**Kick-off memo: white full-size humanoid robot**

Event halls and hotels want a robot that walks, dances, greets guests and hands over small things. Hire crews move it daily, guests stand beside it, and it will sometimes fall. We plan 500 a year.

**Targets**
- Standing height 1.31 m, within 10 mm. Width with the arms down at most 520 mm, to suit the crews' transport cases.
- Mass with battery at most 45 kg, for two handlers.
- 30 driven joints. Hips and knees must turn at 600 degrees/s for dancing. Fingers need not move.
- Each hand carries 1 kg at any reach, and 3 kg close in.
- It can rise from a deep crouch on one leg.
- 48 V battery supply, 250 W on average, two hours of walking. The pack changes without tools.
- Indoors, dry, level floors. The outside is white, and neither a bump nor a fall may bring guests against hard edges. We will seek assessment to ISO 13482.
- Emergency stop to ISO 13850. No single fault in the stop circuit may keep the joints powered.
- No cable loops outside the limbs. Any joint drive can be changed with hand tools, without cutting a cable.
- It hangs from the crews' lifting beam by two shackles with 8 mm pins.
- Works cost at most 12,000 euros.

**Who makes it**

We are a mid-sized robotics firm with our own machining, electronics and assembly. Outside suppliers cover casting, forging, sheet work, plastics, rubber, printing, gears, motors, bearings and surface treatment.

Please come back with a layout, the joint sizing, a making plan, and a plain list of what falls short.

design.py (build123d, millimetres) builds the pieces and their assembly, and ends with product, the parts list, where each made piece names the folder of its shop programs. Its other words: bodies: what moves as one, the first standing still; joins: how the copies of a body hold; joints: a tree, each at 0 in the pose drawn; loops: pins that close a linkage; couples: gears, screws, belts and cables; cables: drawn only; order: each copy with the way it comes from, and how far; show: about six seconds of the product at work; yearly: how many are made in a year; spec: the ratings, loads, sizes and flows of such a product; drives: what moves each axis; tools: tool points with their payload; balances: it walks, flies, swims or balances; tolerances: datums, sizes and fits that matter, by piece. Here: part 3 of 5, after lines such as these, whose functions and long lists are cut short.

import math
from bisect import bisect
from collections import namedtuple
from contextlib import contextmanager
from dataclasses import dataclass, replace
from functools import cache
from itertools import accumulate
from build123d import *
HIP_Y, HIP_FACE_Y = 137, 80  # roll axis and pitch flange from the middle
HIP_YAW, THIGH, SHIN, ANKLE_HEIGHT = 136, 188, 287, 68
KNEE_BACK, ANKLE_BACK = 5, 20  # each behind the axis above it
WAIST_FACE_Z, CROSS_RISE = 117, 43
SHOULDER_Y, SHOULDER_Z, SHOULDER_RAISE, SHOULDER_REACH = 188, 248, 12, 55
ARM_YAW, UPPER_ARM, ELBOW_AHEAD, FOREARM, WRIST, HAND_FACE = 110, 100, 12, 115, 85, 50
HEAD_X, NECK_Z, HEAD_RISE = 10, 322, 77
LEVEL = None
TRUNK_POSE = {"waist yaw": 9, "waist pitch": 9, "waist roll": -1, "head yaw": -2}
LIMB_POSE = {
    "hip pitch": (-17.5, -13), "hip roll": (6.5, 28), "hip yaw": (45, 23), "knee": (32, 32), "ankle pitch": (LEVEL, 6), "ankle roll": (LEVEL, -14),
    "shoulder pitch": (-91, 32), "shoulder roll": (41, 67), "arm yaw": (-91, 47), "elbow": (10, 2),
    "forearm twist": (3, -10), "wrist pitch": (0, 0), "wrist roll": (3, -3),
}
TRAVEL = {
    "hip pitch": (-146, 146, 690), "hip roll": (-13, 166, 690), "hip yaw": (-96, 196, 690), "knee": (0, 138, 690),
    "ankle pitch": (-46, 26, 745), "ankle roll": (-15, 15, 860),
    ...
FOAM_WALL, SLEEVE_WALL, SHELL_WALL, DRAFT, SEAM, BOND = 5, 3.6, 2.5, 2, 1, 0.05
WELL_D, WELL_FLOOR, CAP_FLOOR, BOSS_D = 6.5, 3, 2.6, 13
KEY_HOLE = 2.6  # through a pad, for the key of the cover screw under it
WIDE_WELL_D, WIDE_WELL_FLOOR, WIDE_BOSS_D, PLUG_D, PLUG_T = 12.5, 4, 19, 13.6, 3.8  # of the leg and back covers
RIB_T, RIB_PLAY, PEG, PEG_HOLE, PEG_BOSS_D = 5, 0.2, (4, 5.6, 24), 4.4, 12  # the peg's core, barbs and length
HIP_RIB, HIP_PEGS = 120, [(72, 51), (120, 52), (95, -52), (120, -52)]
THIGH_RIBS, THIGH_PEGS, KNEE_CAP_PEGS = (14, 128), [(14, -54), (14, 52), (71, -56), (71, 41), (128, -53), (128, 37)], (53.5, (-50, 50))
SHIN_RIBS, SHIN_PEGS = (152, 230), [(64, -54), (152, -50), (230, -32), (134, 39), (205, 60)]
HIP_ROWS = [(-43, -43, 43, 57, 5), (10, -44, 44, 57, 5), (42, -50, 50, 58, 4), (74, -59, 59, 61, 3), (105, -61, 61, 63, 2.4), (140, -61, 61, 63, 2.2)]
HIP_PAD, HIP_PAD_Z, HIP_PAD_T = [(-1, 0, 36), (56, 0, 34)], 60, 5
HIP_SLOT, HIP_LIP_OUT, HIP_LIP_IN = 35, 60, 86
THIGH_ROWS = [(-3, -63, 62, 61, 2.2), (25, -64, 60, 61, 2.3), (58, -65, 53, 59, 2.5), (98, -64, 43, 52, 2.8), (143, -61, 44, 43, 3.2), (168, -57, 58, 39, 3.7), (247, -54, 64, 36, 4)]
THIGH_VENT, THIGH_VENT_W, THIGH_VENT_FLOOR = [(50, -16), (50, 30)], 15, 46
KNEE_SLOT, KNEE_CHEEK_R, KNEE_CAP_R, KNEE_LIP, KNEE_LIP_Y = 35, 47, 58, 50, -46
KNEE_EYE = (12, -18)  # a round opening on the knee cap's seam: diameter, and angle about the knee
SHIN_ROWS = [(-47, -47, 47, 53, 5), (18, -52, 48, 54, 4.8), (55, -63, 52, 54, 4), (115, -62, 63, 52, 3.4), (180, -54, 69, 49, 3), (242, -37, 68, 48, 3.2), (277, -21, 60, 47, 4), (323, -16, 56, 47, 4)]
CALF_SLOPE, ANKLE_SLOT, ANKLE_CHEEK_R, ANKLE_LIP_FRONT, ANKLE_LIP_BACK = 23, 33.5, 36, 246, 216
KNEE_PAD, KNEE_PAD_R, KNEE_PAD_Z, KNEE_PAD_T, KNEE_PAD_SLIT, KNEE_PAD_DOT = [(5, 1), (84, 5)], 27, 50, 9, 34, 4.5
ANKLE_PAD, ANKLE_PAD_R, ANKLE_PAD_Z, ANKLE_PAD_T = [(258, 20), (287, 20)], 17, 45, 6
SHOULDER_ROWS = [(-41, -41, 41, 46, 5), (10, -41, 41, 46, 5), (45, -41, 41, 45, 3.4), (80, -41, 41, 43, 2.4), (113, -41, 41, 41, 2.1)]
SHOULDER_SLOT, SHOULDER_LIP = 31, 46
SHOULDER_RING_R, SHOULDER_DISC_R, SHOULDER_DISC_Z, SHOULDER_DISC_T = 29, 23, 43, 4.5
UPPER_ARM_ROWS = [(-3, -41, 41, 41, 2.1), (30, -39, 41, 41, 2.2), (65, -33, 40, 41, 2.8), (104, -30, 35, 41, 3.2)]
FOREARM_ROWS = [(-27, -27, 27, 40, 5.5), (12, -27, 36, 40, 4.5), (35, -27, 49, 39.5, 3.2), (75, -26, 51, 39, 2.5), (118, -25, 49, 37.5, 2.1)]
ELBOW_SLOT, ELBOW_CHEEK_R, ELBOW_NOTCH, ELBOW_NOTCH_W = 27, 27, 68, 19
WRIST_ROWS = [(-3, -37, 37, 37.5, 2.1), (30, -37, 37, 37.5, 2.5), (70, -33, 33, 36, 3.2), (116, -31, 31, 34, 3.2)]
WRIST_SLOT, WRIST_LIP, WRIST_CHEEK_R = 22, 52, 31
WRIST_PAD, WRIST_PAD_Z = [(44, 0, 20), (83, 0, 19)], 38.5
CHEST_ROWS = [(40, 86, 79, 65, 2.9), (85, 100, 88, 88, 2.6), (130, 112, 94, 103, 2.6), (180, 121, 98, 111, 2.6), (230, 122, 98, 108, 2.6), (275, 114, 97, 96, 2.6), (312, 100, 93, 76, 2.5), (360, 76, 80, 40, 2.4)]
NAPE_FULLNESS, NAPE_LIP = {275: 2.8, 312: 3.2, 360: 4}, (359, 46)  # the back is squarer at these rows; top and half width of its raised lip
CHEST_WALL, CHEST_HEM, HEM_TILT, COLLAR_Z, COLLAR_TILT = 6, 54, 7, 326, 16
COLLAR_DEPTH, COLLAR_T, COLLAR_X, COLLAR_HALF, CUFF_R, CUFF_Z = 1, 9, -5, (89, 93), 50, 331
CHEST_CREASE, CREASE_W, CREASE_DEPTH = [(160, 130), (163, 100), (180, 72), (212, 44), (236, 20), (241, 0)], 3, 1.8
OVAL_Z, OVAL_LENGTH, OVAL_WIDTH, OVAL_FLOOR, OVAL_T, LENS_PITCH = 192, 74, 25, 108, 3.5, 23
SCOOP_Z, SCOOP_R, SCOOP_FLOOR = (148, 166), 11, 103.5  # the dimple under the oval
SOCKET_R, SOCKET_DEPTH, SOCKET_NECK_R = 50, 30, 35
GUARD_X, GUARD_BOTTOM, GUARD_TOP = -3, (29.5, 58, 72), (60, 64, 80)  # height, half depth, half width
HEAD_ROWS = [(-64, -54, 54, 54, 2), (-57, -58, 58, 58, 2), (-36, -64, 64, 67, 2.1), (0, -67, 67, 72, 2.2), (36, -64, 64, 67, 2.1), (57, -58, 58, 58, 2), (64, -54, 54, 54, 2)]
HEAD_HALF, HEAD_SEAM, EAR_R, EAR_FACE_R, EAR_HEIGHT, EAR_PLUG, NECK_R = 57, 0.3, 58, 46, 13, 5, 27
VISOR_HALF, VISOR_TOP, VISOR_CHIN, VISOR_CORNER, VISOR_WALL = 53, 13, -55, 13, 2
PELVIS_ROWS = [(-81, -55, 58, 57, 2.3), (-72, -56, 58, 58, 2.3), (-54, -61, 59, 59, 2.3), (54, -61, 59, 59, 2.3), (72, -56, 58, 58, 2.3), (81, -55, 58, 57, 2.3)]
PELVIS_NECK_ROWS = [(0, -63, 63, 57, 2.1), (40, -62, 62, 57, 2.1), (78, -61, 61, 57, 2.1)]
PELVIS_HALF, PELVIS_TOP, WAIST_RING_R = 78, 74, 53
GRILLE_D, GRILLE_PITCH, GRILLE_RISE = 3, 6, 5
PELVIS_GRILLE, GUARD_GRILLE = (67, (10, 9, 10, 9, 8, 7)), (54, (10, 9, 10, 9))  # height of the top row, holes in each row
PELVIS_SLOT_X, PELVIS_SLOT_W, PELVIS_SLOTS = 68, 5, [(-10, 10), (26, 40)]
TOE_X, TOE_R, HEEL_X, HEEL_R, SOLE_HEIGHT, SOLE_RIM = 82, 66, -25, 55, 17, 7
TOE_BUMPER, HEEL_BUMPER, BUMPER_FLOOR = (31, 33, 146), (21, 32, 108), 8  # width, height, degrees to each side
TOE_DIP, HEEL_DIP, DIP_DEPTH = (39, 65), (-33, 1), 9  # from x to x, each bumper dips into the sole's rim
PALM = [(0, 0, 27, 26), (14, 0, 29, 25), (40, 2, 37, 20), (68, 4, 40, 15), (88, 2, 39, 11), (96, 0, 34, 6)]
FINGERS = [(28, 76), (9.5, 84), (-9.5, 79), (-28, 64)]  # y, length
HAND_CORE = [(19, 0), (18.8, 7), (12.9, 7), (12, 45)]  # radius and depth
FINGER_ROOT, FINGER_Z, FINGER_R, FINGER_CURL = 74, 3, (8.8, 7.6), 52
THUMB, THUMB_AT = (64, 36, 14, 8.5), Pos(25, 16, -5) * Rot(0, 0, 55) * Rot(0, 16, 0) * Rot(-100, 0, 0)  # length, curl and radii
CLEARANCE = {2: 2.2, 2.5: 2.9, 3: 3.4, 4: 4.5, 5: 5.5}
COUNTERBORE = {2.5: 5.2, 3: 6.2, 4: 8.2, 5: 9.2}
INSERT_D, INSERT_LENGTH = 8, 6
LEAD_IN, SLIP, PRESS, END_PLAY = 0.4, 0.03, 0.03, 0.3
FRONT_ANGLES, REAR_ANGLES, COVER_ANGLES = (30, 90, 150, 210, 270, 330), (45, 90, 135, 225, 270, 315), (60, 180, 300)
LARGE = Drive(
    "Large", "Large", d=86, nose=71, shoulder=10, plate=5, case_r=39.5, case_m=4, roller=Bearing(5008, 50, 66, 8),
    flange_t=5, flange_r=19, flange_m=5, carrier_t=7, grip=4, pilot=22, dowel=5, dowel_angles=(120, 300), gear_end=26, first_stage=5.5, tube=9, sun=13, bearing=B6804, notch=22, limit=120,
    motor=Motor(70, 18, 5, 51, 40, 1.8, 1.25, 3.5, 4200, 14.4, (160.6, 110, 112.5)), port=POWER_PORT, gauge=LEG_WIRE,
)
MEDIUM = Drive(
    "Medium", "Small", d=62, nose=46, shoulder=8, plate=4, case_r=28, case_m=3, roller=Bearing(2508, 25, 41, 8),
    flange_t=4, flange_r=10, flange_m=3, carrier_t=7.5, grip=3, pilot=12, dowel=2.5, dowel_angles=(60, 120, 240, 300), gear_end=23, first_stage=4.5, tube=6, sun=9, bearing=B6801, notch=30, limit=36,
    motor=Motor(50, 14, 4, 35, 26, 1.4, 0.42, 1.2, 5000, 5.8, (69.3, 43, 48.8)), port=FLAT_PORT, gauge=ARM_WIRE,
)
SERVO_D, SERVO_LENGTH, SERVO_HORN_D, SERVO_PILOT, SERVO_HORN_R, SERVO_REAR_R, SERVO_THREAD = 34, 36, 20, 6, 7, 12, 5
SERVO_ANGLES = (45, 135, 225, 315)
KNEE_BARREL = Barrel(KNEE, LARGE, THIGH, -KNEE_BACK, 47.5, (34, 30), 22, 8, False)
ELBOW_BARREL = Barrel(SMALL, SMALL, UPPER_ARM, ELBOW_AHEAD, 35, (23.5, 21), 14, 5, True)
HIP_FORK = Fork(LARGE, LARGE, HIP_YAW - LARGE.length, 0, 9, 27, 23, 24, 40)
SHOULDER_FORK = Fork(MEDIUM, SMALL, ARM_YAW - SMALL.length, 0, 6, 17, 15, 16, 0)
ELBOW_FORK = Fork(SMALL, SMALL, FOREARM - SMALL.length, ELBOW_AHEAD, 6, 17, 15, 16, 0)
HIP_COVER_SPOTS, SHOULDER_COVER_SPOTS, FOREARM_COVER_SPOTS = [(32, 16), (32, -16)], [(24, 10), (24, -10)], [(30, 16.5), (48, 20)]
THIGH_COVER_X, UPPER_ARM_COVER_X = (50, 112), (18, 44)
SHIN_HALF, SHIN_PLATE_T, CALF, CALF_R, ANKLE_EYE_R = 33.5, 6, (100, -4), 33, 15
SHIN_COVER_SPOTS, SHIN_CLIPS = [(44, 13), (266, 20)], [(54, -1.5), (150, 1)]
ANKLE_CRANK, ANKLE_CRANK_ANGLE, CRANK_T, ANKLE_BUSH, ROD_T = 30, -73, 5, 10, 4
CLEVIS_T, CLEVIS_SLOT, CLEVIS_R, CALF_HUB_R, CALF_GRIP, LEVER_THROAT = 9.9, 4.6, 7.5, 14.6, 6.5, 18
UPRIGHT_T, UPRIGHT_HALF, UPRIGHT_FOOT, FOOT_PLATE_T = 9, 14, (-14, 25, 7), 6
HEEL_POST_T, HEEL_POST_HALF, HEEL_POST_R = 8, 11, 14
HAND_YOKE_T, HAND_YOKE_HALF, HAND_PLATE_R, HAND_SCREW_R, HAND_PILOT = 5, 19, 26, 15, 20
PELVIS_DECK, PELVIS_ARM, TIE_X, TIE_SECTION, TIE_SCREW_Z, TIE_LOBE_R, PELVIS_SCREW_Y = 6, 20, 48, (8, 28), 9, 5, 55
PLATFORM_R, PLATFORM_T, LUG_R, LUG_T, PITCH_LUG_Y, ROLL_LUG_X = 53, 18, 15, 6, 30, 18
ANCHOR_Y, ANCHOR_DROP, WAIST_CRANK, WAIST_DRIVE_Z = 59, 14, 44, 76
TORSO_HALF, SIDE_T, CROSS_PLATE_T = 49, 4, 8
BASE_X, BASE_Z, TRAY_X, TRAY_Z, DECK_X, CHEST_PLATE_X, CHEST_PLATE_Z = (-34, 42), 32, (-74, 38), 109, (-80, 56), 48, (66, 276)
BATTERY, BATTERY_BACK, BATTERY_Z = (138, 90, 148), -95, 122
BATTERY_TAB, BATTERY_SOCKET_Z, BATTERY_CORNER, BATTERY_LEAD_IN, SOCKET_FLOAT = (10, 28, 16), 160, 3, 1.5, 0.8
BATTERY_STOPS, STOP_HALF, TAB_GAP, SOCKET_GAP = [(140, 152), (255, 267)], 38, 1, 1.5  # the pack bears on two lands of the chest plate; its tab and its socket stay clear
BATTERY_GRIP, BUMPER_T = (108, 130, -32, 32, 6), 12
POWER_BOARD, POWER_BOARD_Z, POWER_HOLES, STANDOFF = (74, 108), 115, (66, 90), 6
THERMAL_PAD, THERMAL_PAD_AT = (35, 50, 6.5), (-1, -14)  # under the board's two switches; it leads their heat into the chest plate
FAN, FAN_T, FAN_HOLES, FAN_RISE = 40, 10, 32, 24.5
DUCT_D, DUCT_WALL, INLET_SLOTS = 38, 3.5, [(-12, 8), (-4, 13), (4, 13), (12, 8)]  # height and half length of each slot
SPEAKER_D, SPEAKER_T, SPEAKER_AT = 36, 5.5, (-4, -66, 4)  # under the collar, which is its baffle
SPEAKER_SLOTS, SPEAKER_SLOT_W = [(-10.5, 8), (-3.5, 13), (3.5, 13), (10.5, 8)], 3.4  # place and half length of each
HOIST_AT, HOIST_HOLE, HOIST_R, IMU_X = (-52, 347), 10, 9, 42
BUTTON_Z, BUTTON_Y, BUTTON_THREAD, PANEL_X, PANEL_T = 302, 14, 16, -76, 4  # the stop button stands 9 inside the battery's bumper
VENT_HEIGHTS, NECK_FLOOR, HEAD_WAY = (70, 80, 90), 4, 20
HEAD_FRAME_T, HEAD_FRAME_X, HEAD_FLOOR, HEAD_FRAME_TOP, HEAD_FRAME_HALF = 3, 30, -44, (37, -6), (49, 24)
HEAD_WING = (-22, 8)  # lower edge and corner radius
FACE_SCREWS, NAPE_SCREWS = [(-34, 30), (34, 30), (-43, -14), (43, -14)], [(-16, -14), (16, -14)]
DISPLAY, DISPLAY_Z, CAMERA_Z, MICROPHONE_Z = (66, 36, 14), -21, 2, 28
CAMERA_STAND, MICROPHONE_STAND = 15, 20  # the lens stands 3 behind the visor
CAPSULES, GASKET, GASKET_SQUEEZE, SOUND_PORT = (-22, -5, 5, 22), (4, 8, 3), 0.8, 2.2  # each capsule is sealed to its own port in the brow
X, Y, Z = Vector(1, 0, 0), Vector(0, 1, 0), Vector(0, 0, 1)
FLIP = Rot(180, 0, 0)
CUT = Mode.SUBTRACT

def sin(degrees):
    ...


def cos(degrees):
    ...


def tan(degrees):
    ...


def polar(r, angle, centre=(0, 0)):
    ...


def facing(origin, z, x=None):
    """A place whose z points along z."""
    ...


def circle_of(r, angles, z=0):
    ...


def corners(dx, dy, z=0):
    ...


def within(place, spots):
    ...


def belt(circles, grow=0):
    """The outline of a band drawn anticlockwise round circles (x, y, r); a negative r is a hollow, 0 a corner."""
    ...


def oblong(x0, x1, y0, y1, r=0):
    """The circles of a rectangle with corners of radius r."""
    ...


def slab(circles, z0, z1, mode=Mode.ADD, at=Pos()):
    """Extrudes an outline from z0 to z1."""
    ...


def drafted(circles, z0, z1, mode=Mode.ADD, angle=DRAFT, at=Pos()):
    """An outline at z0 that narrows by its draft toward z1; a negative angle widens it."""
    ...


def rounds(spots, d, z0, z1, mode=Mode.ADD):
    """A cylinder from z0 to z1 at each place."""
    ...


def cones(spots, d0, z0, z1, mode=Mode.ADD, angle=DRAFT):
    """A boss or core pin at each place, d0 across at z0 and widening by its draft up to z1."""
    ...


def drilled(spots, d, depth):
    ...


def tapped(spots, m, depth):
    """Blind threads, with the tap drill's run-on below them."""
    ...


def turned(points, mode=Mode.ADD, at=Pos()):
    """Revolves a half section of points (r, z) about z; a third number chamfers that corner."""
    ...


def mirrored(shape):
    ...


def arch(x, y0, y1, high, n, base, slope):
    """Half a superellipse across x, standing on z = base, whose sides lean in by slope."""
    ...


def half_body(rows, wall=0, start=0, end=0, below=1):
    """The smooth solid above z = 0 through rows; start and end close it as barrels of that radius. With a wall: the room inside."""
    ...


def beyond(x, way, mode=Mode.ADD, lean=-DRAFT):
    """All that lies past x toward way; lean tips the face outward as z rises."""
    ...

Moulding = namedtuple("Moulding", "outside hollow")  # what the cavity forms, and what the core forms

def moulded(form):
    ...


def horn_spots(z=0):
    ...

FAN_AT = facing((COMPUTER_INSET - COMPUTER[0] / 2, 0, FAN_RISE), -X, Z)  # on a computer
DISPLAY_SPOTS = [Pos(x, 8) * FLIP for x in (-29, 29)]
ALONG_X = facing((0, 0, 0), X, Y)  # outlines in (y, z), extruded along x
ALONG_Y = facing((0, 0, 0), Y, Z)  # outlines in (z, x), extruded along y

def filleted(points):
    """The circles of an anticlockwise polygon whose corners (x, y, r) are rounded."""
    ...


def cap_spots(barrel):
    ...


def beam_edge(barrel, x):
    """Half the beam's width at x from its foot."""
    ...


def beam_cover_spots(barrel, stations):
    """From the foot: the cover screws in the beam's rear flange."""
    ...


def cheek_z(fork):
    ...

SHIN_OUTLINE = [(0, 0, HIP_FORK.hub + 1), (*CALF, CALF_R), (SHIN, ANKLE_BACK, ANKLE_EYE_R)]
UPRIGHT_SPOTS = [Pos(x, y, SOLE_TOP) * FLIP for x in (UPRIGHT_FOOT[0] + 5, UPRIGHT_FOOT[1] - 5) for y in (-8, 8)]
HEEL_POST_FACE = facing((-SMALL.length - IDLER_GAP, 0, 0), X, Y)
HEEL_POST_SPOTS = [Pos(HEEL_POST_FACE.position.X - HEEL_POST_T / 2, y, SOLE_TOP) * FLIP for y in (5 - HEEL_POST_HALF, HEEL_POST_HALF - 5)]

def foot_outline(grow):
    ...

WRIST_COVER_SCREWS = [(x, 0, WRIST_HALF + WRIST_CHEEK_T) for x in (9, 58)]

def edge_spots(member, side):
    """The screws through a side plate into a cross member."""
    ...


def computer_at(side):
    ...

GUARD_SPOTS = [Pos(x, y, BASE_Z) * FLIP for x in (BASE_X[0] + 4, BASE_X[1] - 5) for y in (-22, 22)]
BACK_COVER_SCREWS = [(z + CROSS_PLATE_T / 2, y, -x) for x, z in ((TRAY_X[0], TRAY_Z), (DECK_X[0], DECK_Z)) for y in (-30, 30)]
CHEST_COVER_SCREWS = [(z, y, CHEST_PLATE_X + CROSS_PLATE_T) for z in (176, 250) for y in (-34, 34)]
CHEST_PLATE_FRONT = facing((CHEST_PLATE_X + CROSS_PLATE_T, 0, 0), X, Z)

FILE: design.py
def make_chest_plate():
    """Its front lies on z = 0, with x up."""
    t, local = CROSS_PLATE_T, CHEST_PLATE_FRONT.inverse()
    with BuildPart() as plate:
        slab(oblong(*CHEST_PLATE_Z, -TORSO_HALF, TORSO_HALF, 6), -t, 0)
        slab(oblong(CHEST_PLATE_Z[0] + 5, POWER_BOARD_Z - THERMAL_PAD[0] / 2 - 2.5, -33, 33, 8), -t, 0, CUT)
        slab(oblong(OVAL_Z + 16, OVAL_Z + 50, -34, 34, 8), -t, 0, CUT)
        slab([(BATTERY_SOCKET_Z, y, 6.5) for y in (-8, 8)], -t, 0, CUT)
        for ends in BATTERY_STOPS:
            slab(oblong(*ends, -STOP_HALF, STOP_HALF, 3), BATTERY_BACK + BATTERY[0] - CHEST_PLATE_X - t, -t)
        drilled(within(Pos(POWER_BOARD_Z, 0), corners(*POWER_HOLES)) + [Pos(x, y) for x in (OVAL_Z, BATTERY_SOCKET_Z) for y in (-18, 18)], 3, t)
        drilled([Pos(x, y) for x, y, _ in CHEST_COVER_SCREWS], CLEARANCE[3], t)
        tapped(within(local, edge_spots("chest", 1) + edge_spots("chest", -1)), 4, 9)
    return plate.part


NECK_HEIGHT = HEAD_RISE + HEAD_FLOOR
NECK_SPOTS = circle_of(NECK_R - 5, SERVO_ANGLES, NECK_HEIGHT)


def make_neck():
    with BuildPart() as neck:
        turned([(SERVO_PILOT / 2, 0, 0.3), (NECK_R, 0, 0.5), (NECK_R, NECK_HEIGHT, 0.5), (NECK_R - 10, NECK_HEIGHT, 0.5), (NECK_R - 10, NECK_FLOOR), (SERVO_PILOT / 2, NECK_FLOOR)])
        rounds(horn_spots(), CLEARANCE[2.5], 0, NECK_FLOOR, CUT)
        slab([(7 - NECK_R, 0, 4.5), (11 - NECK_R, 0, 4.5)], 0, NECK_HEIGHT, CUT)  # for the head's cables
        tapped(NECK_SPOTS, 3, 7)
    return neck.part


FACE_PLATE, NAPE_PLATE = facing((HEAD_FRAME_X, 0, 0), X, Y), facing((-HEAD_FRAME_X, 0, 0), -X, -Y)


def head_frame_holes():
    """Places and diameters; those of 3 are tapped."""
    screwed = within(FACE_PLATE, [Pos(*p) for p in FACE_SCREWS] + [Pos(spot.position) * Pos(0, DISPLAY_Z) for spot in DISPLAY_SPOTS])
    screwed += [Pos(0, 0, -HEAD_RISE) * spot * FLIP for spot in NECK_SPOTS]
    threaded = within(FACE_PLATE, [Pos(dx, z) for dx in (-12, 12) for z in (CAMERA_Z + 5, MICROPHONE_Z)]) + within(NAPE_PLATE, [Pos(*p) for p in NAPE_SCREWS])
    cables = [FACE_PLATE * Pos(0, z) for z in (DISPLAY_Z, CAMERA_Z, MICROPHONE_Z)]
    return [(spot, d) for spots, d in ((screwed, CLEARANCE[3]), (threaded, 3), (cables, 8), ([Pos(0, 0, HEAD_FLOOR) * FLIP], HEAD_WAY)) for spot in spots]


def make_head_frame():
    """A folded channel about the head's centre."""
    t, x, (face_top, nape_top), (face_half, half) = HEAD_FRAME_T, HEAD_FRAME_X, HEAD_FRAME_TOP, HEAD_FRAME_HALF
    with BuildPart() as frame:
        fold = [(HEAD_FLOOR, -x, 2 * t), (nape_top, -x, 0), (nape_top, t - x, 0), (HEAD_FLOOR + t, t - x, t), (HEAD_FLOOR + t, x - t, t), (0, x - t, 0), (0, x, 0), (HEAD_FLOOR, x, 2 * t)]
        slab(filleted(fold), -half, half, at=ALONG_Y)
        slab(oblong(-face_half, face_half, HEAD_WING[0], face_top, HEAD_WING[1]), -t, 0, at=FACE_PLATE)
        for spot, d in head_frame_holes():
            drilled([spot], d, t)
    return frame.part

# ================================================================ covers
HIP_COVER_SCREWS = [(*spot, cheek_z(HIP_FORK)) for spot in HIP_COVER_SPOTS]
SHOULDER_COVER_SCREWS = [(*spot, cheek_z(SHOULDER_FORK)) for spot in SHOULDER_COVER_SPOTS]
FOREARM_COVER_SCREWS = [(*spot, cheek_z(ELBOW_FORK)) for spot in FOREARM_COVER_SPOTS]
SHIN_COVER_SCREWS = [(*spot, SHIN_HALF + SHIN_PLATE_T) for spot in SHIN_COVER_SPOTS]
THIGH_COVER_SCREWS = beam_cover_spots(KNEE_BARREL, THIGH_COVER_X)
THIGH_COVER_PEGS = THIGH_PEGS + [polar(KNEE_CAP_PEGS[0], angle, (THIGH, KNEE_BACK)) for angle in KNEE_CAP_PEGS[1]]
UPPER_ARM_COVER_SCREWS = beam_cover_spots(ELBOW_BARREL, UPPER_ARM_COVER_X)
PELVIS_COVER_SCREWS = [(x, 0, TIE_X + TIE_SECTION[0] / 2) for x in (-PELVIS_SCREW_Y, PELVIS_SCREW_Y)]

def screw_wells(spots, top):
    """Wells and holes for the cover screws that stand on the frame at spots. A soft cover's hole grips its screw, and keeps it."""
    places = [Pos(*spot) for spot in spots]
    cones(places, WELL_D, WELL_FLOOR, top, CUT)
    rounds(places, CLEARANCE[3], -0.5, WELL_FLOOR, CUT)


def screw_bosses(spots, top, d=BOSS_D):
    cones([Pos(*spot) for spot in spots], d, 0, top, CUT)


def wide_wells(spots, top):
    """For the wide heads that hold the large covers."""
    places = [Pos(*spot) for spot in spots]
    cones(places, WIDE_WELL_D, WIDE_WELL_FLOOR, top, CUT, 1)
    rounds(places, CLEARANCE[3], -0.5, WIDE_WELL_FLOOR, CUT)


def peg_bosses(spots):
    cones([Pos(*spot) for spot in spots], PEG_BOSS_D, -2, 60, CUT, 1)


def peg_holes(spots):
    cones([Pos(*spot) for spot in spots], PEG_HOLE, -2, PEG[2] / 2 + 0.5, angle=-1)


def reach_across(circles, x):
    """From where to where an outline reaches under a rib at x."""
    box = (belt(circles) & belt(oblong(x - RIB_T / 2 - 1, x + RIB_T / 2 + 1, -90, 90))).bounding_box()
    return box.min.Y, box.max.Y


def cover_rib(x, *windows):
    """A rib across a cover's hollow; each window (y from, y to, height) fits over what lies inside."""
    with BuildPart(mode=Mode.PRIVATE) as rib:
        drafted(oblong(x - RIB_T / 2, x + RIB_T / 2, -90, 90, 1), -2, 70, angle=-1)
        for y0, y1, high in windows:
            drafted(oblong(x - 10, x + 10, y0 - RIB_PLAY, y1 + RIB_PLAY, 1), high + RIB_PLAY, -3, CUT, -1)
    add(rib.part, mode=CUT)


def grille(top, counts):
    """The holes of a vent in staggered rows: across, and height."""
    return [((k - (count - 1) / 2) * GRILLE_PITCH, top - row * GRILLE_RISE) for row, count in enumerate(counts) for k in range(count)]


def raised_pad(circles, z0, z1, edge):
    with BuildPart(mode=Mode.PRIVATE) as pad:
        extrude(belt(circles).moved(Pos(0, 0, z0)), amount=z1 - z0, dir=Z, taper=DRAFT)
        fillet(pad.edges().group_by(Axis.Z)[-1], edge)
    return pad.part


@cache
def hip_cover_form():
    with BuildPart() as outside:
        add(half_body(HIP_ROWS, start=-HIP_ROWS[0][0]))
        drafted([(x, y, r + 1) for x, y, r in HIP_PAD], HIP_SLOT + 3, HIP_PAD_Z)
        drafted([(x, y, r + 0.6) for x, y, r in HIP_PAD], HIP_PAD_Z, HIP_PAD_Z + 10, CUT, -20)
        beyond(HIP_YAW - SEAM / 2, 1, CUT)
        wide_wells(HIP_COVER_SCREWS, 30)
    with BuildPart() as hollow:
        add(half_body(HIP_ROWS, FOAM_WALL, start=-HIP_ROWS[0][0]))
        drafted([(-60, -70, 5), (HIP_LIP_IN - 5, -70, 5), (HIP_LIP_OUT - 5, 70, 5), (-60, 70, 5)], -2, HIP_SLOT, angle=6)
        drafted([(x, y, r + 3) for x, y, r in HIP_PAD], HIP_PAD_Z - FOAM_WALL, HIP_PAD_Z + 10, CUT, -DRAFT)
        screw_bosses(HIP_COVER_SCREWS, 30, WIDE_BOSS_D)
        cover_rib(HIP_RIB, (-LARGE.d / 2, LARGE.d / 2, LARGE.d / 2))
        peg_bosses(HIP_PEGS)
        peg_holes(HIP_PEGS)
    return Moulding(outside.part, hollow.part)


def knee_scoop(grow):
    """Where the shin's cheek sweeps the thigh as the knee folds."""
    knee = (THIGH, KNEE_BACK)
    r = KNEE_CHEEK_R + 4 + grow
    return [(*knee, r), (*polar(150, -8, knee), r), (*polar(200, TRAVEL["knee"][1] + 3, knee), r)]


@cache
def thigh_cover_form():
    knee, floor = Pos(THIGH, KNEE_BACK), KNEE_SLOT - 2
    with BuildPart() as outside:
        add(half_body(THIGH_ROWS, end=KNEE_CAP_R))
        beyond(SEAM / 2, -1, CUT, -1)
        drafted(knee_scoop(0), floor, floor + 30, CUT, -42)
        drafted([(*p, THIGH_VENT_W / 2) for p in THIGH_VENT], THIGH_VENT_FLOOR, 65, CUT, -DRAFT)
        wide_wells(THIGH_COVER_SCREWS, 45)
    with BuildPart() as hollow:
        add(half_body(THIGH_ROWS, FOAM_WALL, end=KNEE_CAP_R))
        drafted(knee_scoop(2), floor - FOAM_WALL, floor + 30, CUT, -42)
        drafted([(*p, THIGH_VENT_W / 2 + 3.5) for p in THIGH_VENT], THIGH_VENT_FLOOR - 4, 65, CUT, -DRAFT)
        screw_bosses(THIGH_COVER_SCREWS, 45, WIDE_BOSS_D)
        cones([knee], 2 * KNEE_BARREL.r + 5, -2, floor + 3, angle=-DRAFT)
        for x in THIGH_RIBS:
            half = beam_edge(KNEE_BARREL, x - RIB_T)
            cover_rib(x, (-half, half, KNEE_BARREL.deep))
        peg_bosses(THIGH_COVER_PEGS)
        cones([knee], 2 * KNEE_BARREL.r + 1.6, -2, floor + 3, angle=-0.6)
        peg_holes(THIGH_COVER_PEGS)
        rounds([knee * Rot(0, 0, KNEE_EYE[1]) * facing((0, 0, -0.3), X, -Z)], KNEE_EYE[0], KNEE_CHEEK_R, KNEE_CAP_R + 6)
    return Moulding(outside.part, hollow.part)


@cache
def shin_cover_form():
    ends = dict(start=KNEE_CHEEK_R, end=ANKLE_CHEEK_R)
    calf, rod = Rot(0, 0, CALF_SLOPE), [(x, y - ANKLE_CRANK, CLEVIS_R) for x, y, _ in SHIN_OUTLINE[1:]]  # the ankle's link at its foremost
    with BuildPart() as outside:
        add(half_body(SHIN_ROWS, **ends))
        for pad, r, z in ((KNEE_PAD, KNEE_PAD_R, KNEE_PAD_Z), (ANKLE_PAD, ANKLE_PAD_R, ANKLE_PAD_Z)):
            drafted([(*p, r + 0.3) for p in pad], z, z + 10, CUT, -DRAFT)
        wide_wells(SHIN_COVER_SCREWS, 20)
    with BuildPart() as hollow:
        add(half_body(SHIN_ROWS, FOAM_WALL, **ends))
        for pad, r, z in ((KNEE_PAD, KNEE_PAD_R, KNEE_PAD_Z), (ANKLE_PAD, ANKLE_PAD_R, ANKLE_PAD_Z)):
            drafted([(*p, r + 3) for p in pad], z - 3.2, z + 10, CUT, -DRAFT)
        drafted(oblong(118, 215, -13.5, -7, 2), -2, 56, CUT, -0.6, calf)  # closes the calf below its drive
        for x in SHIN_RIBS:
            front, back = reach_across(SHIN_OUTLINE, x)
            cover_rib(x, (front, back, SHIN_HALF + SHIN_PLATE_T), (reach_across(rod, x)[0], back - RIB_T, SHIN_HALF))
        drafted(oblong(KNEE_LIP - 6, KNEE_LIP + 10, -90, KNEE_LIP_Y, 2), -2, 56, CUT, -1)  # the lip under the knee cap turns inward
        peg_bosses(SHIN_PEGS)
        peg_holes(SHIN_PEGS)
        drafted([(4, 4, 4), (122, -5.5, 4), (220, -5.5, 4), (220, 80, 4), (4, 80, 4)], -2, KNEE_SLOT, angle=0.6, at=calf)
        drafted(oblong(-70, KNEE_LIP + 4, -90, 90, 8), -2, KNEE_SLOT, angle=8)
        drafted([(ANKLE_LIP_FRONT + 6, -60, 8), (340, -60, 8), (340, 100, 8), (ANKLE_LIP_BACK, 100, 8)], -2, ANKLE_SLOT, angle=6)
        screw_bosses(SHIN_COVER_SCREWS, 20, WIDE_BOSS_D)
    return Moulding(outside.part, hollow.part)


@cache
def shoulder_cover_form():
    with BuildPart() as outside:
        add(half_body(SHOULDER_ROWS, start=-SHOULDER_ROWS[0][0]))
        beyond(ARM_YAW - SEAM / 2, 1, CUT, -1)
        cones([Pos()], 2 * SHOULDER_RING_R + 0.4, SHOULDER_DISC_Z, 55, CUT)
        screw_wells(SHOULDER_COVER_SCREWS, 20)
    with BuildPart() as hollow:
        add(half_body(SHOULDER_ROWS, FOAM_WALL, start=-SHOULDER_ROWS[0][0]))
        cones([Pos()], 2 * SHOULDER_RING_R + 6, SHOULDER_DISC_Z - 4, 55, CUT)
        drafted(oblong(-60, SHOULDER_LIP + 2, -60, 60, 6), -2, SHOULDER_SLOT, angle=5)
        screw_bosses(SHOULDER_COVER_SCREWS, 20)
    return Moulding(outside.part, hollow.part)


def elbow_scoop(grow):
    """Where the forearm's cheek sweeps the upper arm, about the elbow."""
    r = ELBOW_CHEEK_R + 1.8 + grow
    return [(0, 0, r), (*polar(90, -TRAVEL["elbow"][1]), r), (60, -40, r), (60, 30, r)]


@cache
def upper_arm_cover_form():
    elbow, floor = Pos(UPPER_ARM, -ELBOW_AHEAD), ELBOW_NOTCH_W - 1
    with BuildPart() as outside:
        add(half_body(UPPER_ARM_ROWS))
        beyond(SEAM / 2, -1, CUT, -1)
        drafted(elbow_scoop(0), floor, 50, CUT, -DRAFT, elbow)
        screw_wells(UPPER_ARM_COVER_SCREWS, 35)
    with BuildPart() as hollow:
        add(half_body(UPPER_ARM_ROWS, FOAM_WALL))
        drafted(elbow_scoop(SLEEVE_WALL), floor - SLEEVE_WALL, 50, CUT, -DRAFT, elbow)
        drafted([(0, 0, ELBOW_BARREL.r + 1.5), (40, 0, ELBOW_BARREL.r + 12)], -2, ELBOW_SLOT, angle=1, at=elbow)
        cones([elbow * Pos(*polar(ELBOW_BARREL.r + 2, 167))], 12, -2, ELBOW_SLOT, angle=-1)
        screw_bosses(UPPER_ARM_COVER_SCREWS, 35)
    return Moulding(outside.part, hollow.part)


@cache
def forearm_cover_form():
    r = ELBOW_BARREL.r + 2.5
    with BuildPart() as outside:
        add(half_body(FOREARM_ROWS, start=ELBOW_CHEEK_R))
        beyond(FOREARM - SEAM / 2, 1, CUT, -1)
        screw_wells(FOREARM_COVER_SCREWS, 20)
    with BuildPart() as hollow:
        add(half_body(FOREARM_ROWS, SLEEVE_WALL, start=ELBOW_CHEEK_R))
        drafted([(0, 0, r), (24, -50, r), (-20, 60, r)], -2, ELBOW_SLOT)
        drafted(oblong(10, ELBOW_NOTCH + 3, -60, -8, 8), -2, ELBOW_NOTCH_W, angle=15)
        cones([Pos()], 2 * ELBOW_FORK.hub + 2, -2, cheek_z(ELBOW_FORK) + 0.3, angle=-1)
        screw_bosses(FOREARM_COVER_SCREWS, 20)
    return Moulding(outside.part, hollow.part)


@cache
def wrist_cover_form():
    with BuildPart() as outside:
        add(half_body(WRIST_ROWS, end=WRIST_CHEEK_R))
        add(raised_pad(WRIST_PAD, WRIST_SLOT + 4, WRIST_PAD_Z, 5))
        beyond(SEAM / 2, -1, CUT, -1)
        screw_wells(WRIST_COVER_SCREWS, 20)
    with BuildPart() as hollow:
        add(half_body(WRIST_ROWS, SLEEVE_WALL, end=WRIST_CHEEK_R))
        drafted(oblong(WRIST_LIP - 2, 140, -60, 60, 6), -2, WRIST_SLOT, angle=8)
        screw_bosses(WRIST_COVER_SCREWS, 20)
    return Moulding(outside.part, hollow.part)


@cache
def cover_plug_form():
    """Closes a wide well flush with the skin; drawn free."""
    with BuildPart() as outside:
        cones([Pos()], PLUG_D, 0, PLUG_T, angle=-1)
        chamfer(outside.edges().group_by(Axis.Z)[-1], 0.6)
    return Moulding(outside.part, None)


@cache
def hip_pad_form():
    """Self-adhesive; it hides the cover's screws, and is peeled off to reach them."""
    with BuildPart() as outside:
        add(raised_pad(HIP_PAD, 0, HIP_PAD_T, 4))
    return Moulding(outside.part, None)


@cache
def knee_pad_form():
    length = math.dist(*KNEE_PAD)
    offset = (Vector(SHIN_COVER_SPOTS[0]) - (Vector(KNEE_PAD[0]) + Vector(KNEE_PAD[1])) / 2).length
    with BuildPart() as outside:
        add(raised_pad([(0, 0, KNEE_PAD_R), (length, 0, KNEE_PAD_R)], 0, KNEE_PAD_T, 5))
        ends = [((length + way * KNEE_PAD_SLIT) / 2, offset) for way in (-1, 1)]
        drafted([(*end, KEY_HOLE / 2) for end in ends], -1, KNEE_PAD_T + 1, CUT, -DRAFT)
        cones([Pos(*end) for end in ends], KNEE_PAD_DOT, -1, KNEE_PAD_T + 1, CUT)
    return Moulding(outside.part, None)


@cache
def ankle_pad_form():
    with BuildPart() as outside:
        add(raised_pad([(0, 0, ANKLE_PAD_R), (math.dist(*ANKLE_PAD), 0, ANKLE_PAD_R)], 0, ANKLE_PAD_T, 3))
        cones([Pos(SHIN_COVER_SPOTS[1][0] - ANKLE_PAD[0][0], 0)], WELL_D, 0, ANKLE_PAD_T, CUT)
    return Moulding(outside.part, None)


@cache
def thigh_vent_form():
    """A black slotted inlay that hides the cover's screw."""
    length, r = math.dist(*THIGH_VENT), THIGH_VENT_W / 2 - 0.2
    with BuildPart() as outside:
        add(raised_pad([(0, 0, r), (length, 0, r)], 0, 8, 1))
        drafted([(0, 0, r - 3), (length, 0, r - 3)], 3, 9, CUT, -DRAFT)
        cones([Pos(THIGH_COVER_SCREWS[0][1] - THIGH_VENT[0][1], 0)], KEY_HOLE, 0, 4, CUT)
    return Moulding(outside.part, None)


@cache
def shoulder_ring_form():
    with BuildPart() as outside:
        turned([(SHOULDER_DISC_R + 0.2, 0), (SHOULDER_RING_R, 0), (SHOULDER_RING_R - 0.2, SHOULDER_DISC_T - 1, 0.6), (SHOULDER_DISC_R + 0.4, SHOULDER_DISC_T - 1, 0.6)])
        cones([Pos(*spot) for spot in SHOULDER_COVER_SPOTS], KEY_HOLE, 0, SHOULDER_DISC_T, CUT)
    return Moulding(outside.part, None)


@cache
def shoulder_disc_form():
    with BuildPart() as outside:
        cones([Pos()], 2 * SHOULDER_DISC_R, 0, SHOULDER_DISC_T, angle=-DRAFT)
        fillet(outside.edges().group_by(Axis.Z)[-1], 1.5)
    return Moulding(outside.part, None)


@cache
def barrel_cap_form(barrel):
    """The soft outer half of a hip or shoulder barrel; y runs along the drive."""
    half = barrel.drive.length / 2
    spots = [(spot.position.Y, spot.position.Z, 0) for spot in cap_spots(barrel)]
    with BuildPart() as outside:
        rounds([facing((0, 0, 0), Y, -Z)], 2 * barrel.r, -half - 2, half)
        drafted(oblong(-60, 60, -half, half - barrel.drive.shoulder - 0.2, 2), 0, 60, Mode.INTERSECT, 1)
        for x, y, _ in spots:
            drafted([(x, y, WELL_D / 2), (1.3 * x, y, WELL_D / 2)], CAP_FLOOR, 40, CUT, -DRAFT)
            rounds([Pos(x, y)], CLEARANCE[3], -0.5, CAP_FLOOR, CUT)
    with BuildPart() as hollow:
        rounds([facing((0, 0, 0), Y, -Z)], barrel.drive.d + 2 * END_PLAY, -half - 4, half + 4)
    return Moulding(outside.part, hollow.part)


# The frames of the trunk's covers in their links: x up, z out of the front or the back.
CHEST_FRONT, CHEST_BACK = facing((0, 0, 0), X, Z), facing((0, 0, 0), -X, Z)
COLLAR_AT = Pos(0, 0, COLLAR_Z) * Rot(0, COLLAR_TILT, 0) * Pos(0, 0, -COLLAR_DEPTH - COLLAR_T)


def shoulder_face(side):
    """The output face of a shoulder pitch drive, in the torso."""
    out = Vector(0, side * cos(SHOULDER_RAISE), sin(SHOULDER_RAISE))
    return facing(Vector(0, side * SHOULDER_Y, SHOULDER_Z) - out * SHOULDER_REACH, out, X * side)


def chest_rows(front):
    return [(x, -half, half, *((ahead, n) if front else (back, NAPE_FULLNESS.get(x, n)))) for x, half, back, ahead, n in CHEST_ROWS]


def oval(grow=0):
    return [(OVAL_Z + way * (OVAL_LENGTH - OVAL_WIDTH) / 2, 0, OVAL_WIDTH / 2 + grow) for way in (-1, 1)]


def arm_holes(frame):
    rounds([frame.inverse() * shoulder_face(side) for side in (1, -1)], 2 * SOCKET_R + 1, -60, 10)


@cache
def chest_cover_form():
    rows = chest_rows(True)
    with BuildPart() as crease:
        with BuildSketch(Plane.XY.offset(-0.5)):
            with BuildLine():
                wave = CHEST_CREASE + [(x, -y) for x, y in CHEST_CREASE[-2::-1]]
                upper, lower = Spline(wave), Spline([(x - CREASE_W, y) for x, y in wave])
                Line(upper @ 0, lower @ 0)
                Line(upper @ 1, lower @ 1)
            make_face()
        extrude(amount=120)
        add(half_body(rows, CREASE_DEPTH), mode=CUT)
    with BuildPart() as scoop:
        drafted([(z, 0, SCOOP_R) for z in SCOOP_Z], SCOOP_FLOOR, OVAL_FLOOR + 4, angle=-45)
        drafted(oval(1.5), SCOOP_FLOOR - 1, OVAL_FLOOR + 5, CUT)
    with BuildPart() as outside:
        add(half_body(rows))
        add(crease.part, mode=CUT)
        add(scoop.part, mode=CUT)
        beyond(COLLAR_Z, 1, CUT, -COLLAR_TILT)
        drafted(oval(0.3), OVAL_FLOOR, OVAL_FLOOR + 10, CUT, -20)
        drafted(oval(-4), OVAL_FLOOR - 9, OVAL_FLOOR + 1, CUT, -DRAFT)
    with BuildPart() as hollow:
        add(half_body(rows, CHEST_WALL))
        arm_holes(CHEST_FRONT)
        beyond(CHEST_HEM, -1, lean=HEM_TILT)
        drafted(oval(5), OVAL_FLOOR - 5, OVAL_FLOOR + 10, CUT, -DRAFT)
        drafted([(z, 0, SCOOP_R + 5) for z in (SCOOP_Z[0] - 6, SCOOP_Z[0] + 6)], SCOOP_FLOOR - 4, OVAL_FLOOR + 10, CUT, -DRAFT)
        screw_bosses(CHEST_COVER_SCREWS, 70)
        rounds([Pos(*spot) for spot in CHEST_COVER_SCREWS], INSERT_D + BOND, -1, INSERT_LENGTH + 2)
    return Moulding(outside.part, hollow.part)


@cache
def back_cover_form():
    rows = chest_rows(False)
    mouths = [(CHEST_BACK.inverse() * computer_at(side) * FAN_AT * Pos(0, 0, FAN_T + 2)).position for side in (1, -1)]
    with BuildPart() as ducts:  # each fan draws outside air through the skin
        for x, y, z in mouths:
            drafted([(x, v, DUCT_D / 2 + DUCT_WALL) for v in (y, 1.5 * y)], z, 110, angle=-1)
            cones([Pos(x, y)], DUCT_D, z - 1, 111, CUT, -1)
    with BuildPart() as relief:  # for the forks of the waist cranks
        add(half_body(rows, SLEEVE_WALL))
        drafted(oblong(CHEST_HEM - 10, WAIST_DRIVE_Z + 18, -130, 130, 5), -2, WAIST_CRANK + 10, Mode.INTERSECT)
    with BuildPart() as neckline:
        top, half = NAPE_LIP
        beyond(COLLAR_Z, 1, lean=COLLAR_TILT)
        drafted(filleted([(COLLAR_Z, -half - 26, 1), (top, -half, 12), (top, half, 12), (COLLAR_Z, half + 26, 1)]), 100, 55, CUT, 1)
    with BuildPart() as outside:  # the battery's door, the buttons and the vents
        add(half_body(rows))
        beyond(CHEST_HEM, -1, CUT)
        drafted(oblong(BATTERY_Z - 1, BATTERY_Z + BATTERY[2] + 1, -BATTERY[1] / 2 - 1, BATTERY[1] / 2 + 1, BATTERY_CORNER + 0.5), 70, 110, CUT, -DRAFT)
        for x in VENT_HEIGHTS:
            drafted([(x, -28, 2.5), (x, 28, 2.5)], 60, 110, CUT, -1)
        for x, y, z in mouths:
            for up, half in INLET_SLOTS:
                drafted([(x + up, y + way * half, 2.2) for way in (-1, 1)], z + 5, 110, CUT, -0.6)
        drafted([(BUTTON_Z, y, 12.5) for y in (-BUTTON_Y, BUTTON_Y)], 60, 110, CUT, -1)
        drafted(oblong(BATTERY_Z - BATTERY_TAB[2] - 2, BATTERY_Z + 8, -BATTERY_TAB[1] / 2 - 1, BATTERY_TAB[1] / 2 + 1, 4), 70, 110, CUT, -DRAFT)
        wide_wells(BACK_COVER_SCREWS[2:], 70)
        for x, y, z in BACK_COVER_SCREWS[:2]:  # these wells open into the door
            drafted([(x + dx, y, WIDE_WELL_D / 2) for dx in (0, WIDE_WELL_D)], z + WIDE_WELL_FLOOR, 110, CUT, -1)
            rounds([Pos(x, y, z)], CLEARANCE[3], -0.5, WIDE_WELL_FLOOR, CUT)
    with BuildPart() as hollow:
        add(half_body(rows, CHEST_WALL))
        add(relief.part)
        add(ducts.part, mode=CUT)
        arm_holes(CHEST_BACK)
        add(neckline.part)
        screw_bosses(BACK_COVER_SCREWS, 70, WIDE_BOSS_D)
    return Moulding(outside.part, hollow.part)


@cache
def battery_bumper_form():
    """Bonded to the pack's back, it takes a backward fall ahead of the pack, the thumb screw and the stop button."""
    _, wide, high = BATTERY
    with BuildPart() as outside:
        add(raised_pad(oblong(0, high, -wide / 2, wide / 2, 6), 0, BUMPER_T, 4))
        drafted(oblong(*BATTERY_GRIP), -1, BUMPER_T + 1, CUT, -DRAFT)
    return Moulding(outside.part, None)


def squircle(z, a, b, n):
    """A closed superellipse at height z."""
    quarter = [(a * cos(t), b * sin(t), (abs(cos(t)) ** n + abs(sin(t)) ** n) ** (-1 / n)) for t in range(0, 360, 15)]
    return Face(Wire([Edge.make_spline([Vector(x * k, y * k, z) for x, y, k in quarter], periodic=True)]))


@cache
def collar_form():
    """The black yoke round the neck, with a cuff that rises to the chin. It lies on z = 0, square to the neckline."""
    local = COLLAR_AT.inverse()
    neck = [Pos((local * Pos(HEAD_X, 0, NECK_Z)).position.X, 0)]
    with BuildPart() as cuff:
        cones(neck, 2 * CUFF_R, COLLAR_T, 40, angle=-6)
        slab(oblong(-90, 90, -90, 90), CUFF_Z, CUFF_Z + 60, CUT, local)
    with BuildPart() as outside:
        for front, frame in ((True, CHEST_FRONT), (False, CHEST_BACK)):
            add(half_body(chest_rows(front), CHEST_WALL + 0.2, below=0).moved(local * frame))
        slab(oblong(-150, 150, -150, 150), 0, COLLAR_T, Mode.INTERSECT)
        loft([squircle(z, *(half - z * tan(DRAFT) for half in COLLAR_HALF), 3.2).moved(Pos(COLLAR_X, 0)) for z in (-1, COLLAR_T + 1)], mode=Mode.INTERSECT)
        add(cuff.part)
        cones(neck, 2 * NECK_R + 7, -1, 40, CUT)
        drafted([(-150, 0, 1), (-NECK_R, 0, 1)], -1, 20, CUT, -DRAFT)  # a slit at the nape lets it off the neck with the chest cover
        for side in (1, -1):  # for the hoisting ears
            drafted([(x, side * (TORSO_HALF + SIDE_T / 2), SIDE_T / 2 + 0.5) for x in (-150, HOIST_AT[0] + HOIST_R + 3)], -1, 20, CUT, -DRAFT)
        for x, half in SPEAKER_SLOTS:
            drafted([(x, way * half, SPEAKER_SLOT_W / 2) for way in (-1, 1)], -1, COLLAR_T, CUT, -DRAFT, Pos(*SPEAKER_AT))
    with BuildPart() as hollow:
        cones([Pos(*SPEAKER_AT) * FLIP], SPEAKER_D, 0, COLLAR_T)
    return Moulding(outside.part, hollow.part)


@cache
def chest_window_form():
    with BuildPart() as outside:
        add(raised_pad(oval(), 0, OVAL_T, 1.2))
        cones([Pos(OVAL_Z + k * LENS_PITCH, 0) for k in (-1, 0, 1)], 9, OVAL_T - 1, OVAL_T + 1, CUT, 45)
    return Moulding(outside.part, None)


@cache
def waist_guard_form():
    """A tapered tub, drawn upside down: its wide rim lies on z = 0."""
    (low, a0, b0), (high, a1, b1), w = GUARD_BOTTOM, GUARD_TOP, SHELL_WALL
    deep = high - low
    with BuildPart() as outside:
        loft([squircle(z, a, b, 2.9).moved(Pos(GUARD_X, 0)) for z, a, b in ((0, a1, b1), (deep, a0, b0))])
        drafted(oblong(-ROLL_LUG_X - LUG_T - 1, ROLL_LUG_X + LUG_T + 1, -PITCH_LUG_Y, PITCH_LUG_Y, 6), deep - w - 1, deep + 1, CUT, -DRAFT)
        for side in (1, -1):  # the waist rods pass at the rear corners
            drafted(oblong(-90, -5, *sorted((side * 40, side * 100)), 8), -1, deep + 1, CUT, -DRAFT)
        drilled([Pos(spot.position.X, spot.position.Y, deep) for spot in GUARD_SPOTS], CLEARANCE[3], w + 1)
        drilled([Pos(BASE_X[1] + 5, 7 * k, deep) for k in range(-3, 4)], 4, w + 1)  # air outlet
    with BuildPart() as hollow:
        loft([squircle(z, a - w, b - w, 2.9).moved(Pos(GUARD_X, 0)) for z, a, b in ((-1, a1, b1), (deep - w, a0 + 0.5, b0 + 0.5))])
    return Moulding(outside.part, hollow.part)


GUARD_VENTS = [facing((GUARD_X + GUARD_TOP[1], y, GUARD_TOP[0] - z), X) for y, z in grille(*GUARD_GRILLE)]
GUARD_VENT_DEPTH = 11


def make_waist_guard():
    with BuildPart() as guard:
        add(moulded(waist_guard_form()))
        drilled(GUARD_VENTS, GRILLE_D, GUARD_VENT_DEPTH)
    return guard.part


@cache
def waist_ring_form():
    """The sleeve round the waist yaw drive; its lid lies on the drive's shoulder."""
    r, w, high = WAIST_RING_R, SHELL_WALL, WAIST_FACE_Z - LARGE.shoulder - PELVIS_TOP - SEAM
    with BuildPart() as outside:
        turned([(0, 0), (r + 2, 0), (r + 1.5, high / 2), (r + 0.5, high / 2 + 1), (r, high + w, 1.5), (0, high + w)])
        drilled([Pos(0, 0, high + w)], LARGE.nose + 0.6, w + 1)
        drilled(circle_of(LARGE.case_r, FRONT_ANGLES[::2], high + w), CLEARANCE[LARGE.case_m], w + 1)
    with BuildPart() as hollow:
        turned([(0, -1), (r + 2 - w, -1), (r + 1.5 - w, high / 2 - 1), (r + 0.5 - w, high / 2), (r - w, high, 0.6), (0, high)])
    return Moulding(outside.part, hollow.part)


@cache
def shoulder_socket_form():
    """The flared cuff from the chest to the shoulder; its lid lies on the drive's shoulder."""
    r, w, high = SOCKET_NECK_R, SHELL_WALL, SOCKET_DEPTH - MEDIUM.shoulder
    with BuildPart() as outside:
        turned([(0, 0), (SOCKET_R, 0), (SOCKET_R - 0.3, 7, 1), (r + 2, 14, 2), (r, high + w, 1.5), (0, high + w)])
        drilled([Pos(0, 0, high + w)], MEDIUM.nose + 0.6, w + 1)
        drilled(circle_of(MEDIUM.case_r, FRONT_ANGLES[::2], high + w), CLEARANCE[MEDIUM.case_m], w + 1)
    with BuildPart() as hollow:
        turned([(0, -1), (SOCKET_R - w, -1), (SOCKET_R - w - 0.3, 5.4), (r + 2 - w, 12.5), (r - w + 0.3, high, 0.5), (0, high)])
    return Moulding(outside.part, hollow.part)


@cache
def head_shell_form(front):
    """x runs from ear to ear, y up."""
    posts = [Pos(*spot, HEAD_FRAME_X - HEAD_SEAM / 2) for spot in (FACE_SCREWS if front else NAPE_SCREWS)]
    with BuildPart() as outside:
        add(half_body(HEAD_ROWS))
        for way in (1, -1):
            beyond(way * HEAD_HALF, way, CUT, -1)
        if front:
            drafted(oblong(-DISPLAY[0] / 2 - 2, DISPLAY[0] / 2 + 2, VISOR_CHIN + 11, VISOR_TOP - 6, 6), 20, 80, CUT, -1)
        else:
            cones(posts, WELL_D, SHELL_WALL, 50, CUT, 1)
            rounds(posts, CLEARANCE[3], -0.5, SHELL_WALL, CUT)
    with BuildPart() as hollow:
        add(half_body(HEAD_ROWS, SHELL_WALL))
        rounds([facing((0, 0, -1), -Y, -Z)], 2 * NECK_R + 3, 40, 80)
        cones(posts, 5.8 if front else WELL_D + 3.4, 0, 50, CUT, 1)
        if front:
            cones(posts, 2.4, -1, 10, angle=-0.5)
            ports = [Pos(x, MICROPHONE_Z, HEAD_FRAME_X - HEAD_SEAM / 2 + MICROPHONE_STAND + 3 + GASKET[2] - GASKET_SQUEEZE) for x in CAPSULES]
            cones(ports, GASKET[1] - 1.4, 0, 20, CUT, 1)
            cones(ports, SOUND_PORT, -1, 14, angle=-1)
    return Moulding(outside.part, hollow.part)


@cache
def make_visor():
    with BuildPart() as visor:
        add(half_body(HEAD_ROWS, -VISOR_WALL))
        slab(oblong(-VISOR_HALF, VISOR_HALF, VISOR_CHIN, VISOR_TOP, VISOR_CORNER), 10, 90, Mode.INTERSECT)
        add(half_body(HEAD_ROWS), mode=CUT)
    return visor.part


@cache
def ear_form():
    """A soft pad whose plug is bonded into the end of the head."""
    plug = EAR_R - SHELL_WALL - 1
    with BuildPart() as outside:
        turned([(0, -EAR_PLUG), (plug - 0.3, -EAR_PLUG, 1), (plug, 0), (EAR_R, 0), (EAR_R - 0.5, 6), (EAR_FACE_R, EAR_HEIGHT - 1), (EAR_FACE_R - 1, EAR_HEIGHT), (0, EAR_HEIGHT)])
        fillet([e for e in outside.edges().filter_by(GeomType.CIRCLE) if abs(e.radius - EAR_R + 0.5) < 0.01], 6)
    return Moulding(outside.part, None)

@cache
def pelvis_cover_form():
    """x runs from hip to hip, y up."""
    upright = Rot(0, 0, 90)
    with BuildPart() as outside:
        add(half_body(PELVIS_ROWS))
        add(half_body(PELVIS_NECK_ROWS).moved(upright))
        for way in (1, -1):
            beyond(way * PELVIS_HALF, way, CUT, -1)
        drafted(oblong(-90, 90, PELVIS_TOP, 120, 2), -1, 70, CUT, -1)
        screw_wells(PELVIS_COVER_SCREWS, 15)
        cones([Pos(*spot) for spot in grille(*PELVIS_GRILLE)], GRILLE_D, 46, 60, CUT, 1)
        for way in (1, -1):
            for ends in PELVIS_SLOTS:
                drafted([(way * PELVIS_SLOT_X, y, PELVIS_SLOT_W / 2) for y in ends], 34, 62, CUT, -1)
    with BuildPart() as hollow:
        add(half_body(PELVIS_ROWS, SHELL_WALL))
        add(half_body(PELVIS_NECK_ROWS, SHELL_WALL).moved(upright))
        cones([Pos(*spot) for spot in PELVIS_COVER_SCREWS], WELL_D + 3.4, 0, 15, CUT)
    return Moulding(outside.part, hollow.part)


TOE_AT, HEEL_AT = Pos(TOE_X, 0), Pos(HEEL_X, 0) * Rot(0, 0, 180)


def rim_dip(ends, grow=0):
    """The two tongues of a bumper, about the sole's top; grown, their notches."""
    back, front = ends
    side = filleted([(0, back, 0), (4, back + 4, 2), (4, front - 4, 2), (0, front, 0), (-DIP_DEPTH, front - 7, 5), (-DIP_DEPTH, back + 7, 5)])
    with BuildPart(mode=Mode.PRIVATE) as dip:
        for z, lean in ((-DIP_DEPTH - 1, DRAFT), (5, 20)):
            drafted(foot_outline(grow - 0.3), 0, z, angle=lean)
            drafted(foot_outline(END_PLAY - SOLE_RIM - grow), 0, z, CUT, -DRAFT)
        slab(side, -2 * TOE_R, 2 * TOE_R, Mode.INTERSECT, ALONG_Y)
    return dip.part


@cache
def sole_form():
    """Drawn upside down: its top lies on z = 0."""
    with BuildPart() as outside:
        add(raised_pad(foot_outline(0), 0, SOLE_HEIGHT, 6))
        cones([Pos(spot.position.X, spot.position.Y) for spot in UPRIGHT_SPOTS + HEEL_POST_SPOTS], COUNTERBORE[4], FOOT_PLATE_T - 0.5, SOLE_HEIGHT, CUT)  # the foot comes off whole
    with BuildPart() as hollow:
        drafted(foot_outline(END_PLAY - SOLE_RIM), -1, FOOT_PLATE_T)
        for ends in (TOE_DIP, HEEL_DIP):
            add(rim_dip(ends, 1.5).moved(FLIP))
    return Moulding(outside.part, hollow.part)


@cache
def bumper_form(r, width, height, spread, floor_from):
    """A horseshoe of foam about the origin, closed toward +x, which sinks at both ends."""
    hoops = []
    for k in range(-12, 13):
        share = sin(k * 7.5)
        full = max(1 - abs(share) ** 5, 0.03) ** 0.5
        half = width / 2 * (0.4 + 0.6 * full)
        hoops.append(arch(0, r - width / 2 - half, r - width / 2 + half, height * full, 2.6, 0, tan(DRAFT)).moved(Rot(0, 0, spread * share - 90)))
    with BuildPart() as floor:
        rounds([Pos()], 2 * r - width, 0, BUMPER_FLOOR)
        beyond(floor_from, -1, CUT)
    with BuildPart() as outside:
        add(Solid.make_loft(hoops))
        add(floor.part)
    return Moulding(outside.part, None)


@cache
def toe_bumper_form():
    with BuildPart() as outside:
        add(bumper_form(TOE_R - 1, *TOE_BUMPER, -34).outside)
        add(rim_dip(TOE_DIP).moved(TOE_AT.inverse()))
    return Moulding(outside.part, None)


@cache
def heel_bumper_form():
    post = HEEL_X - HEEL_POST_FACE.position.X
    with BuildPart() as outside:
        add(bumper_form(HEEL_R - 1, *HEEL_BUMPER, -10).outside)
        add(rim_dip(HEEL_DIP).moved(HEEL_AT.inverse()))
        drafted(oblong(post - 1, post + HEEL_POST_T + 1, -HEEL_POST_R, HEEL_POST_R, 2), -1, HEEL_BUMPER[1] + 1, CUT, -DRAFT)
    return Moulding(outside.part, None)


def digit(length, curl, root_r, tip_r):
    """A finger along x that curls toward -z, with a round tip."""
    bend_r, n = length / math.radians(curl), round(length / 5)
    stations = [(k / n, root_r + (tip_r - root_r) * k / n) for k in range(n + 1)] + [(1 + tip_r * sin(a) / length, tip_r * cos(a)) for a in (25, 50, 72)]
    hoops = [Wire.make_circle(r, Plane((0, 0, bend_r), x_dir=-Z, z_dir=X)).moved(Pos(0, 0, -bend_r) * Rot(0, curl * share, 0)) for share, r in stations]
    return Solid.make_loft(hoops)


@cache
def make_right_hand():
    with BuildPart() as hand:
        for x, z, a, b in PALM:
            with BuildSketch(Plane.YZ.offset(x)):
                with Locations((0, z)):
                    Ellipse(a, b)
        loft()
        for y, length in FINGERS:
            add(digit(length, FINGER_CURL, *FINGER_R).moved(Pos(FINGER_ROOT, y, FINGER_Z)))
        add(digit(*THUMB).moved(THUMB_AT))
        turned([(0, 0), *((r + BOND, z + BOND * bool(z)) for r, z in HAND_CORE), (0, HAND_CORE[-1][1] + BOND)], CUT, ALONG_X)
    return hand.part


def make_hand_core():
    """The cone that the soft hand is bonded to; its face has the pilot of 20 and the threads on 30."""
    with BuildPart() as core:
        turned([(HAND_PILOT / 2, 0, LEAD_IN), *HAND_CORE, (HAND_PILOT / 2, HAND_CORE[-1][1])])
        drilled(circle_of(HAND_SCREW_R, SERVO_ANGLES, HAND_CORE[1][1]), 3, HAND_CORE[1][1])
    return core.part


def make_left_hand():
    return mirrored(make_right_hand())


SIDES = {"left": 1, "right": -1}
Hinge = namedtuple("Hinge", "kind on moves axis angle")
FRAMES, AXES = {"pelvis": Rot(0, 0, -90)}, {}


def link(name, kind, on, moves, origin, axis, angle):
    AXES[name] = Hinge(kind, on, moves, axis, angle)
    FRAMES[moves] = FRAMES[on] * Pos(*origin) * Location((0, 0, 0), tuple(axis), angle)


def levelling(on, axis):
    up = (Location((0, 0, 0), FRAMES[on].orientation).inverse() * Pos(Z)).position
    return math.degrees(math.atan2(Z.cross(up).dot(axis), up.Z))


def pose_skeleton():
    trunk = [
        ("waist yaw", "pelvis", "waist", (0, 0, WAIST_FACE_Z), Z),
        ("waist pitch", "waist", "cross", (0, 0, CROSS_RISE), Y),
        ("waist roll", "cross", "torso", (0, 0, 0), X),
        ("head yaw", "torso", "head", (HEAD_X, 0, NECK_Z), Z),
    ]
    for kind, *rest in trunk:
        link(kind, kind, *rest, TRUNK_POSE[kind])
    for side, s in SIDES.items():
        leg = [
            ("hip pitch", "hip", (0, s * HIP_Y, 0), Y),
            ("hip roll", "hip fork", (0, 0, 0), X * s),
            ("hip yaw", "thigh", (0, 0, -HIP_YAW), Z * s),
            ("knee", "shin", (-KNEE_BACK, 0, -THIGH), Y),
            ("ankle pitch", "ankle", (-ANKLE_BACK, 0, -SHIN), Y),
            ("ankle roll", "foot", (0, 0, 0), X * s),
        ]
        arm = [
            ("shoulder pitch", "shoulder", (0, s * SHOULDER_Y, SHOULDER_Z), Vector(0, cos(SHOULDER_RAISE), s * sin(SHOULDER_RAISE))),
            ("shoulder roll", "shoulder fork", (0, 0, 0), X * s),
            ("arm yaw", "upper arm", (0, 0, -ARM_YAW), Z * s),
            ("elbow", "forearm", (ELBOW_AHEAD, 0, -UPPER_ARM), -Y),
            ("forearm twist", "wrist", (-ELBOW_AHEAD, 0, -FOREARM), Z * s),
            ("wrist pitch", "gimbal", (0, 0, -WRIST), Y),
            ("wrist roll", "hand", (0, 0, 0), X * s),
        ]
        for on, chain in (("pelvis", leg), ("torso", arm)):
            for kind, moves, origin, axis in chain:
                angle = LIMB_POSE[kind][s < 0]
                link(f"{side} {kind}", kind, on, f"{side} {moves}", origin, axis, levelling(on, axis) if angle is LEVEL else angle)
                on = f"{side} {moves}"
    lift = Pos(0, 0, ANKLE_HEIGHT - FRAMES["left foot"].position.Z)
    FRAMES.update({name: lift * frame for name, frame in FRAMES.items()})


pose_skeleton()
# The frames of limb pieces in their links: x down the limb, z to the left or to the front.
SIDEWAYS, FORWARD = facing((0, 0, 0), Y, -Z), facing((0, 0, 0), X, -Z)

# ================================================================ putting it together
COPIES, BODIES, SCREWS, DOWELS, SOCKETS = {}, {"pelvis": []}, {}, {}, {}
ORDER, JOINS, JOINTS, COUPLES, LOOPS, DRIVES, CABLES = [], [], [], [], [], [], []
OPEN_STEPS = [ORDER]


def way_of(place, way=Z):
    return [round(v, 6) for v in (place * Pos(way)).position - place.position]


def point_of(place, point=(0, 0, 0)):
    return [round(v, 4) for v in (place * Pos(*point)).position]


def copy_of(piece, body, place):
    COPIES.setdefault(piece, []).append(place)
    BODIES.setdefault(body, []).append(latest(piece))
    return latest(piece)


def latest(piece):
    return f"{piece}-{len(COPIES[piece])}"


def step(names, place, way=Z, travel=60):
    steps = OPEN_STEPS[-1]
    steps.append({"put": names, "from": way_of(place, way), "travel": travel} if steps and any("put" in s for s in steps) else {"put": names})
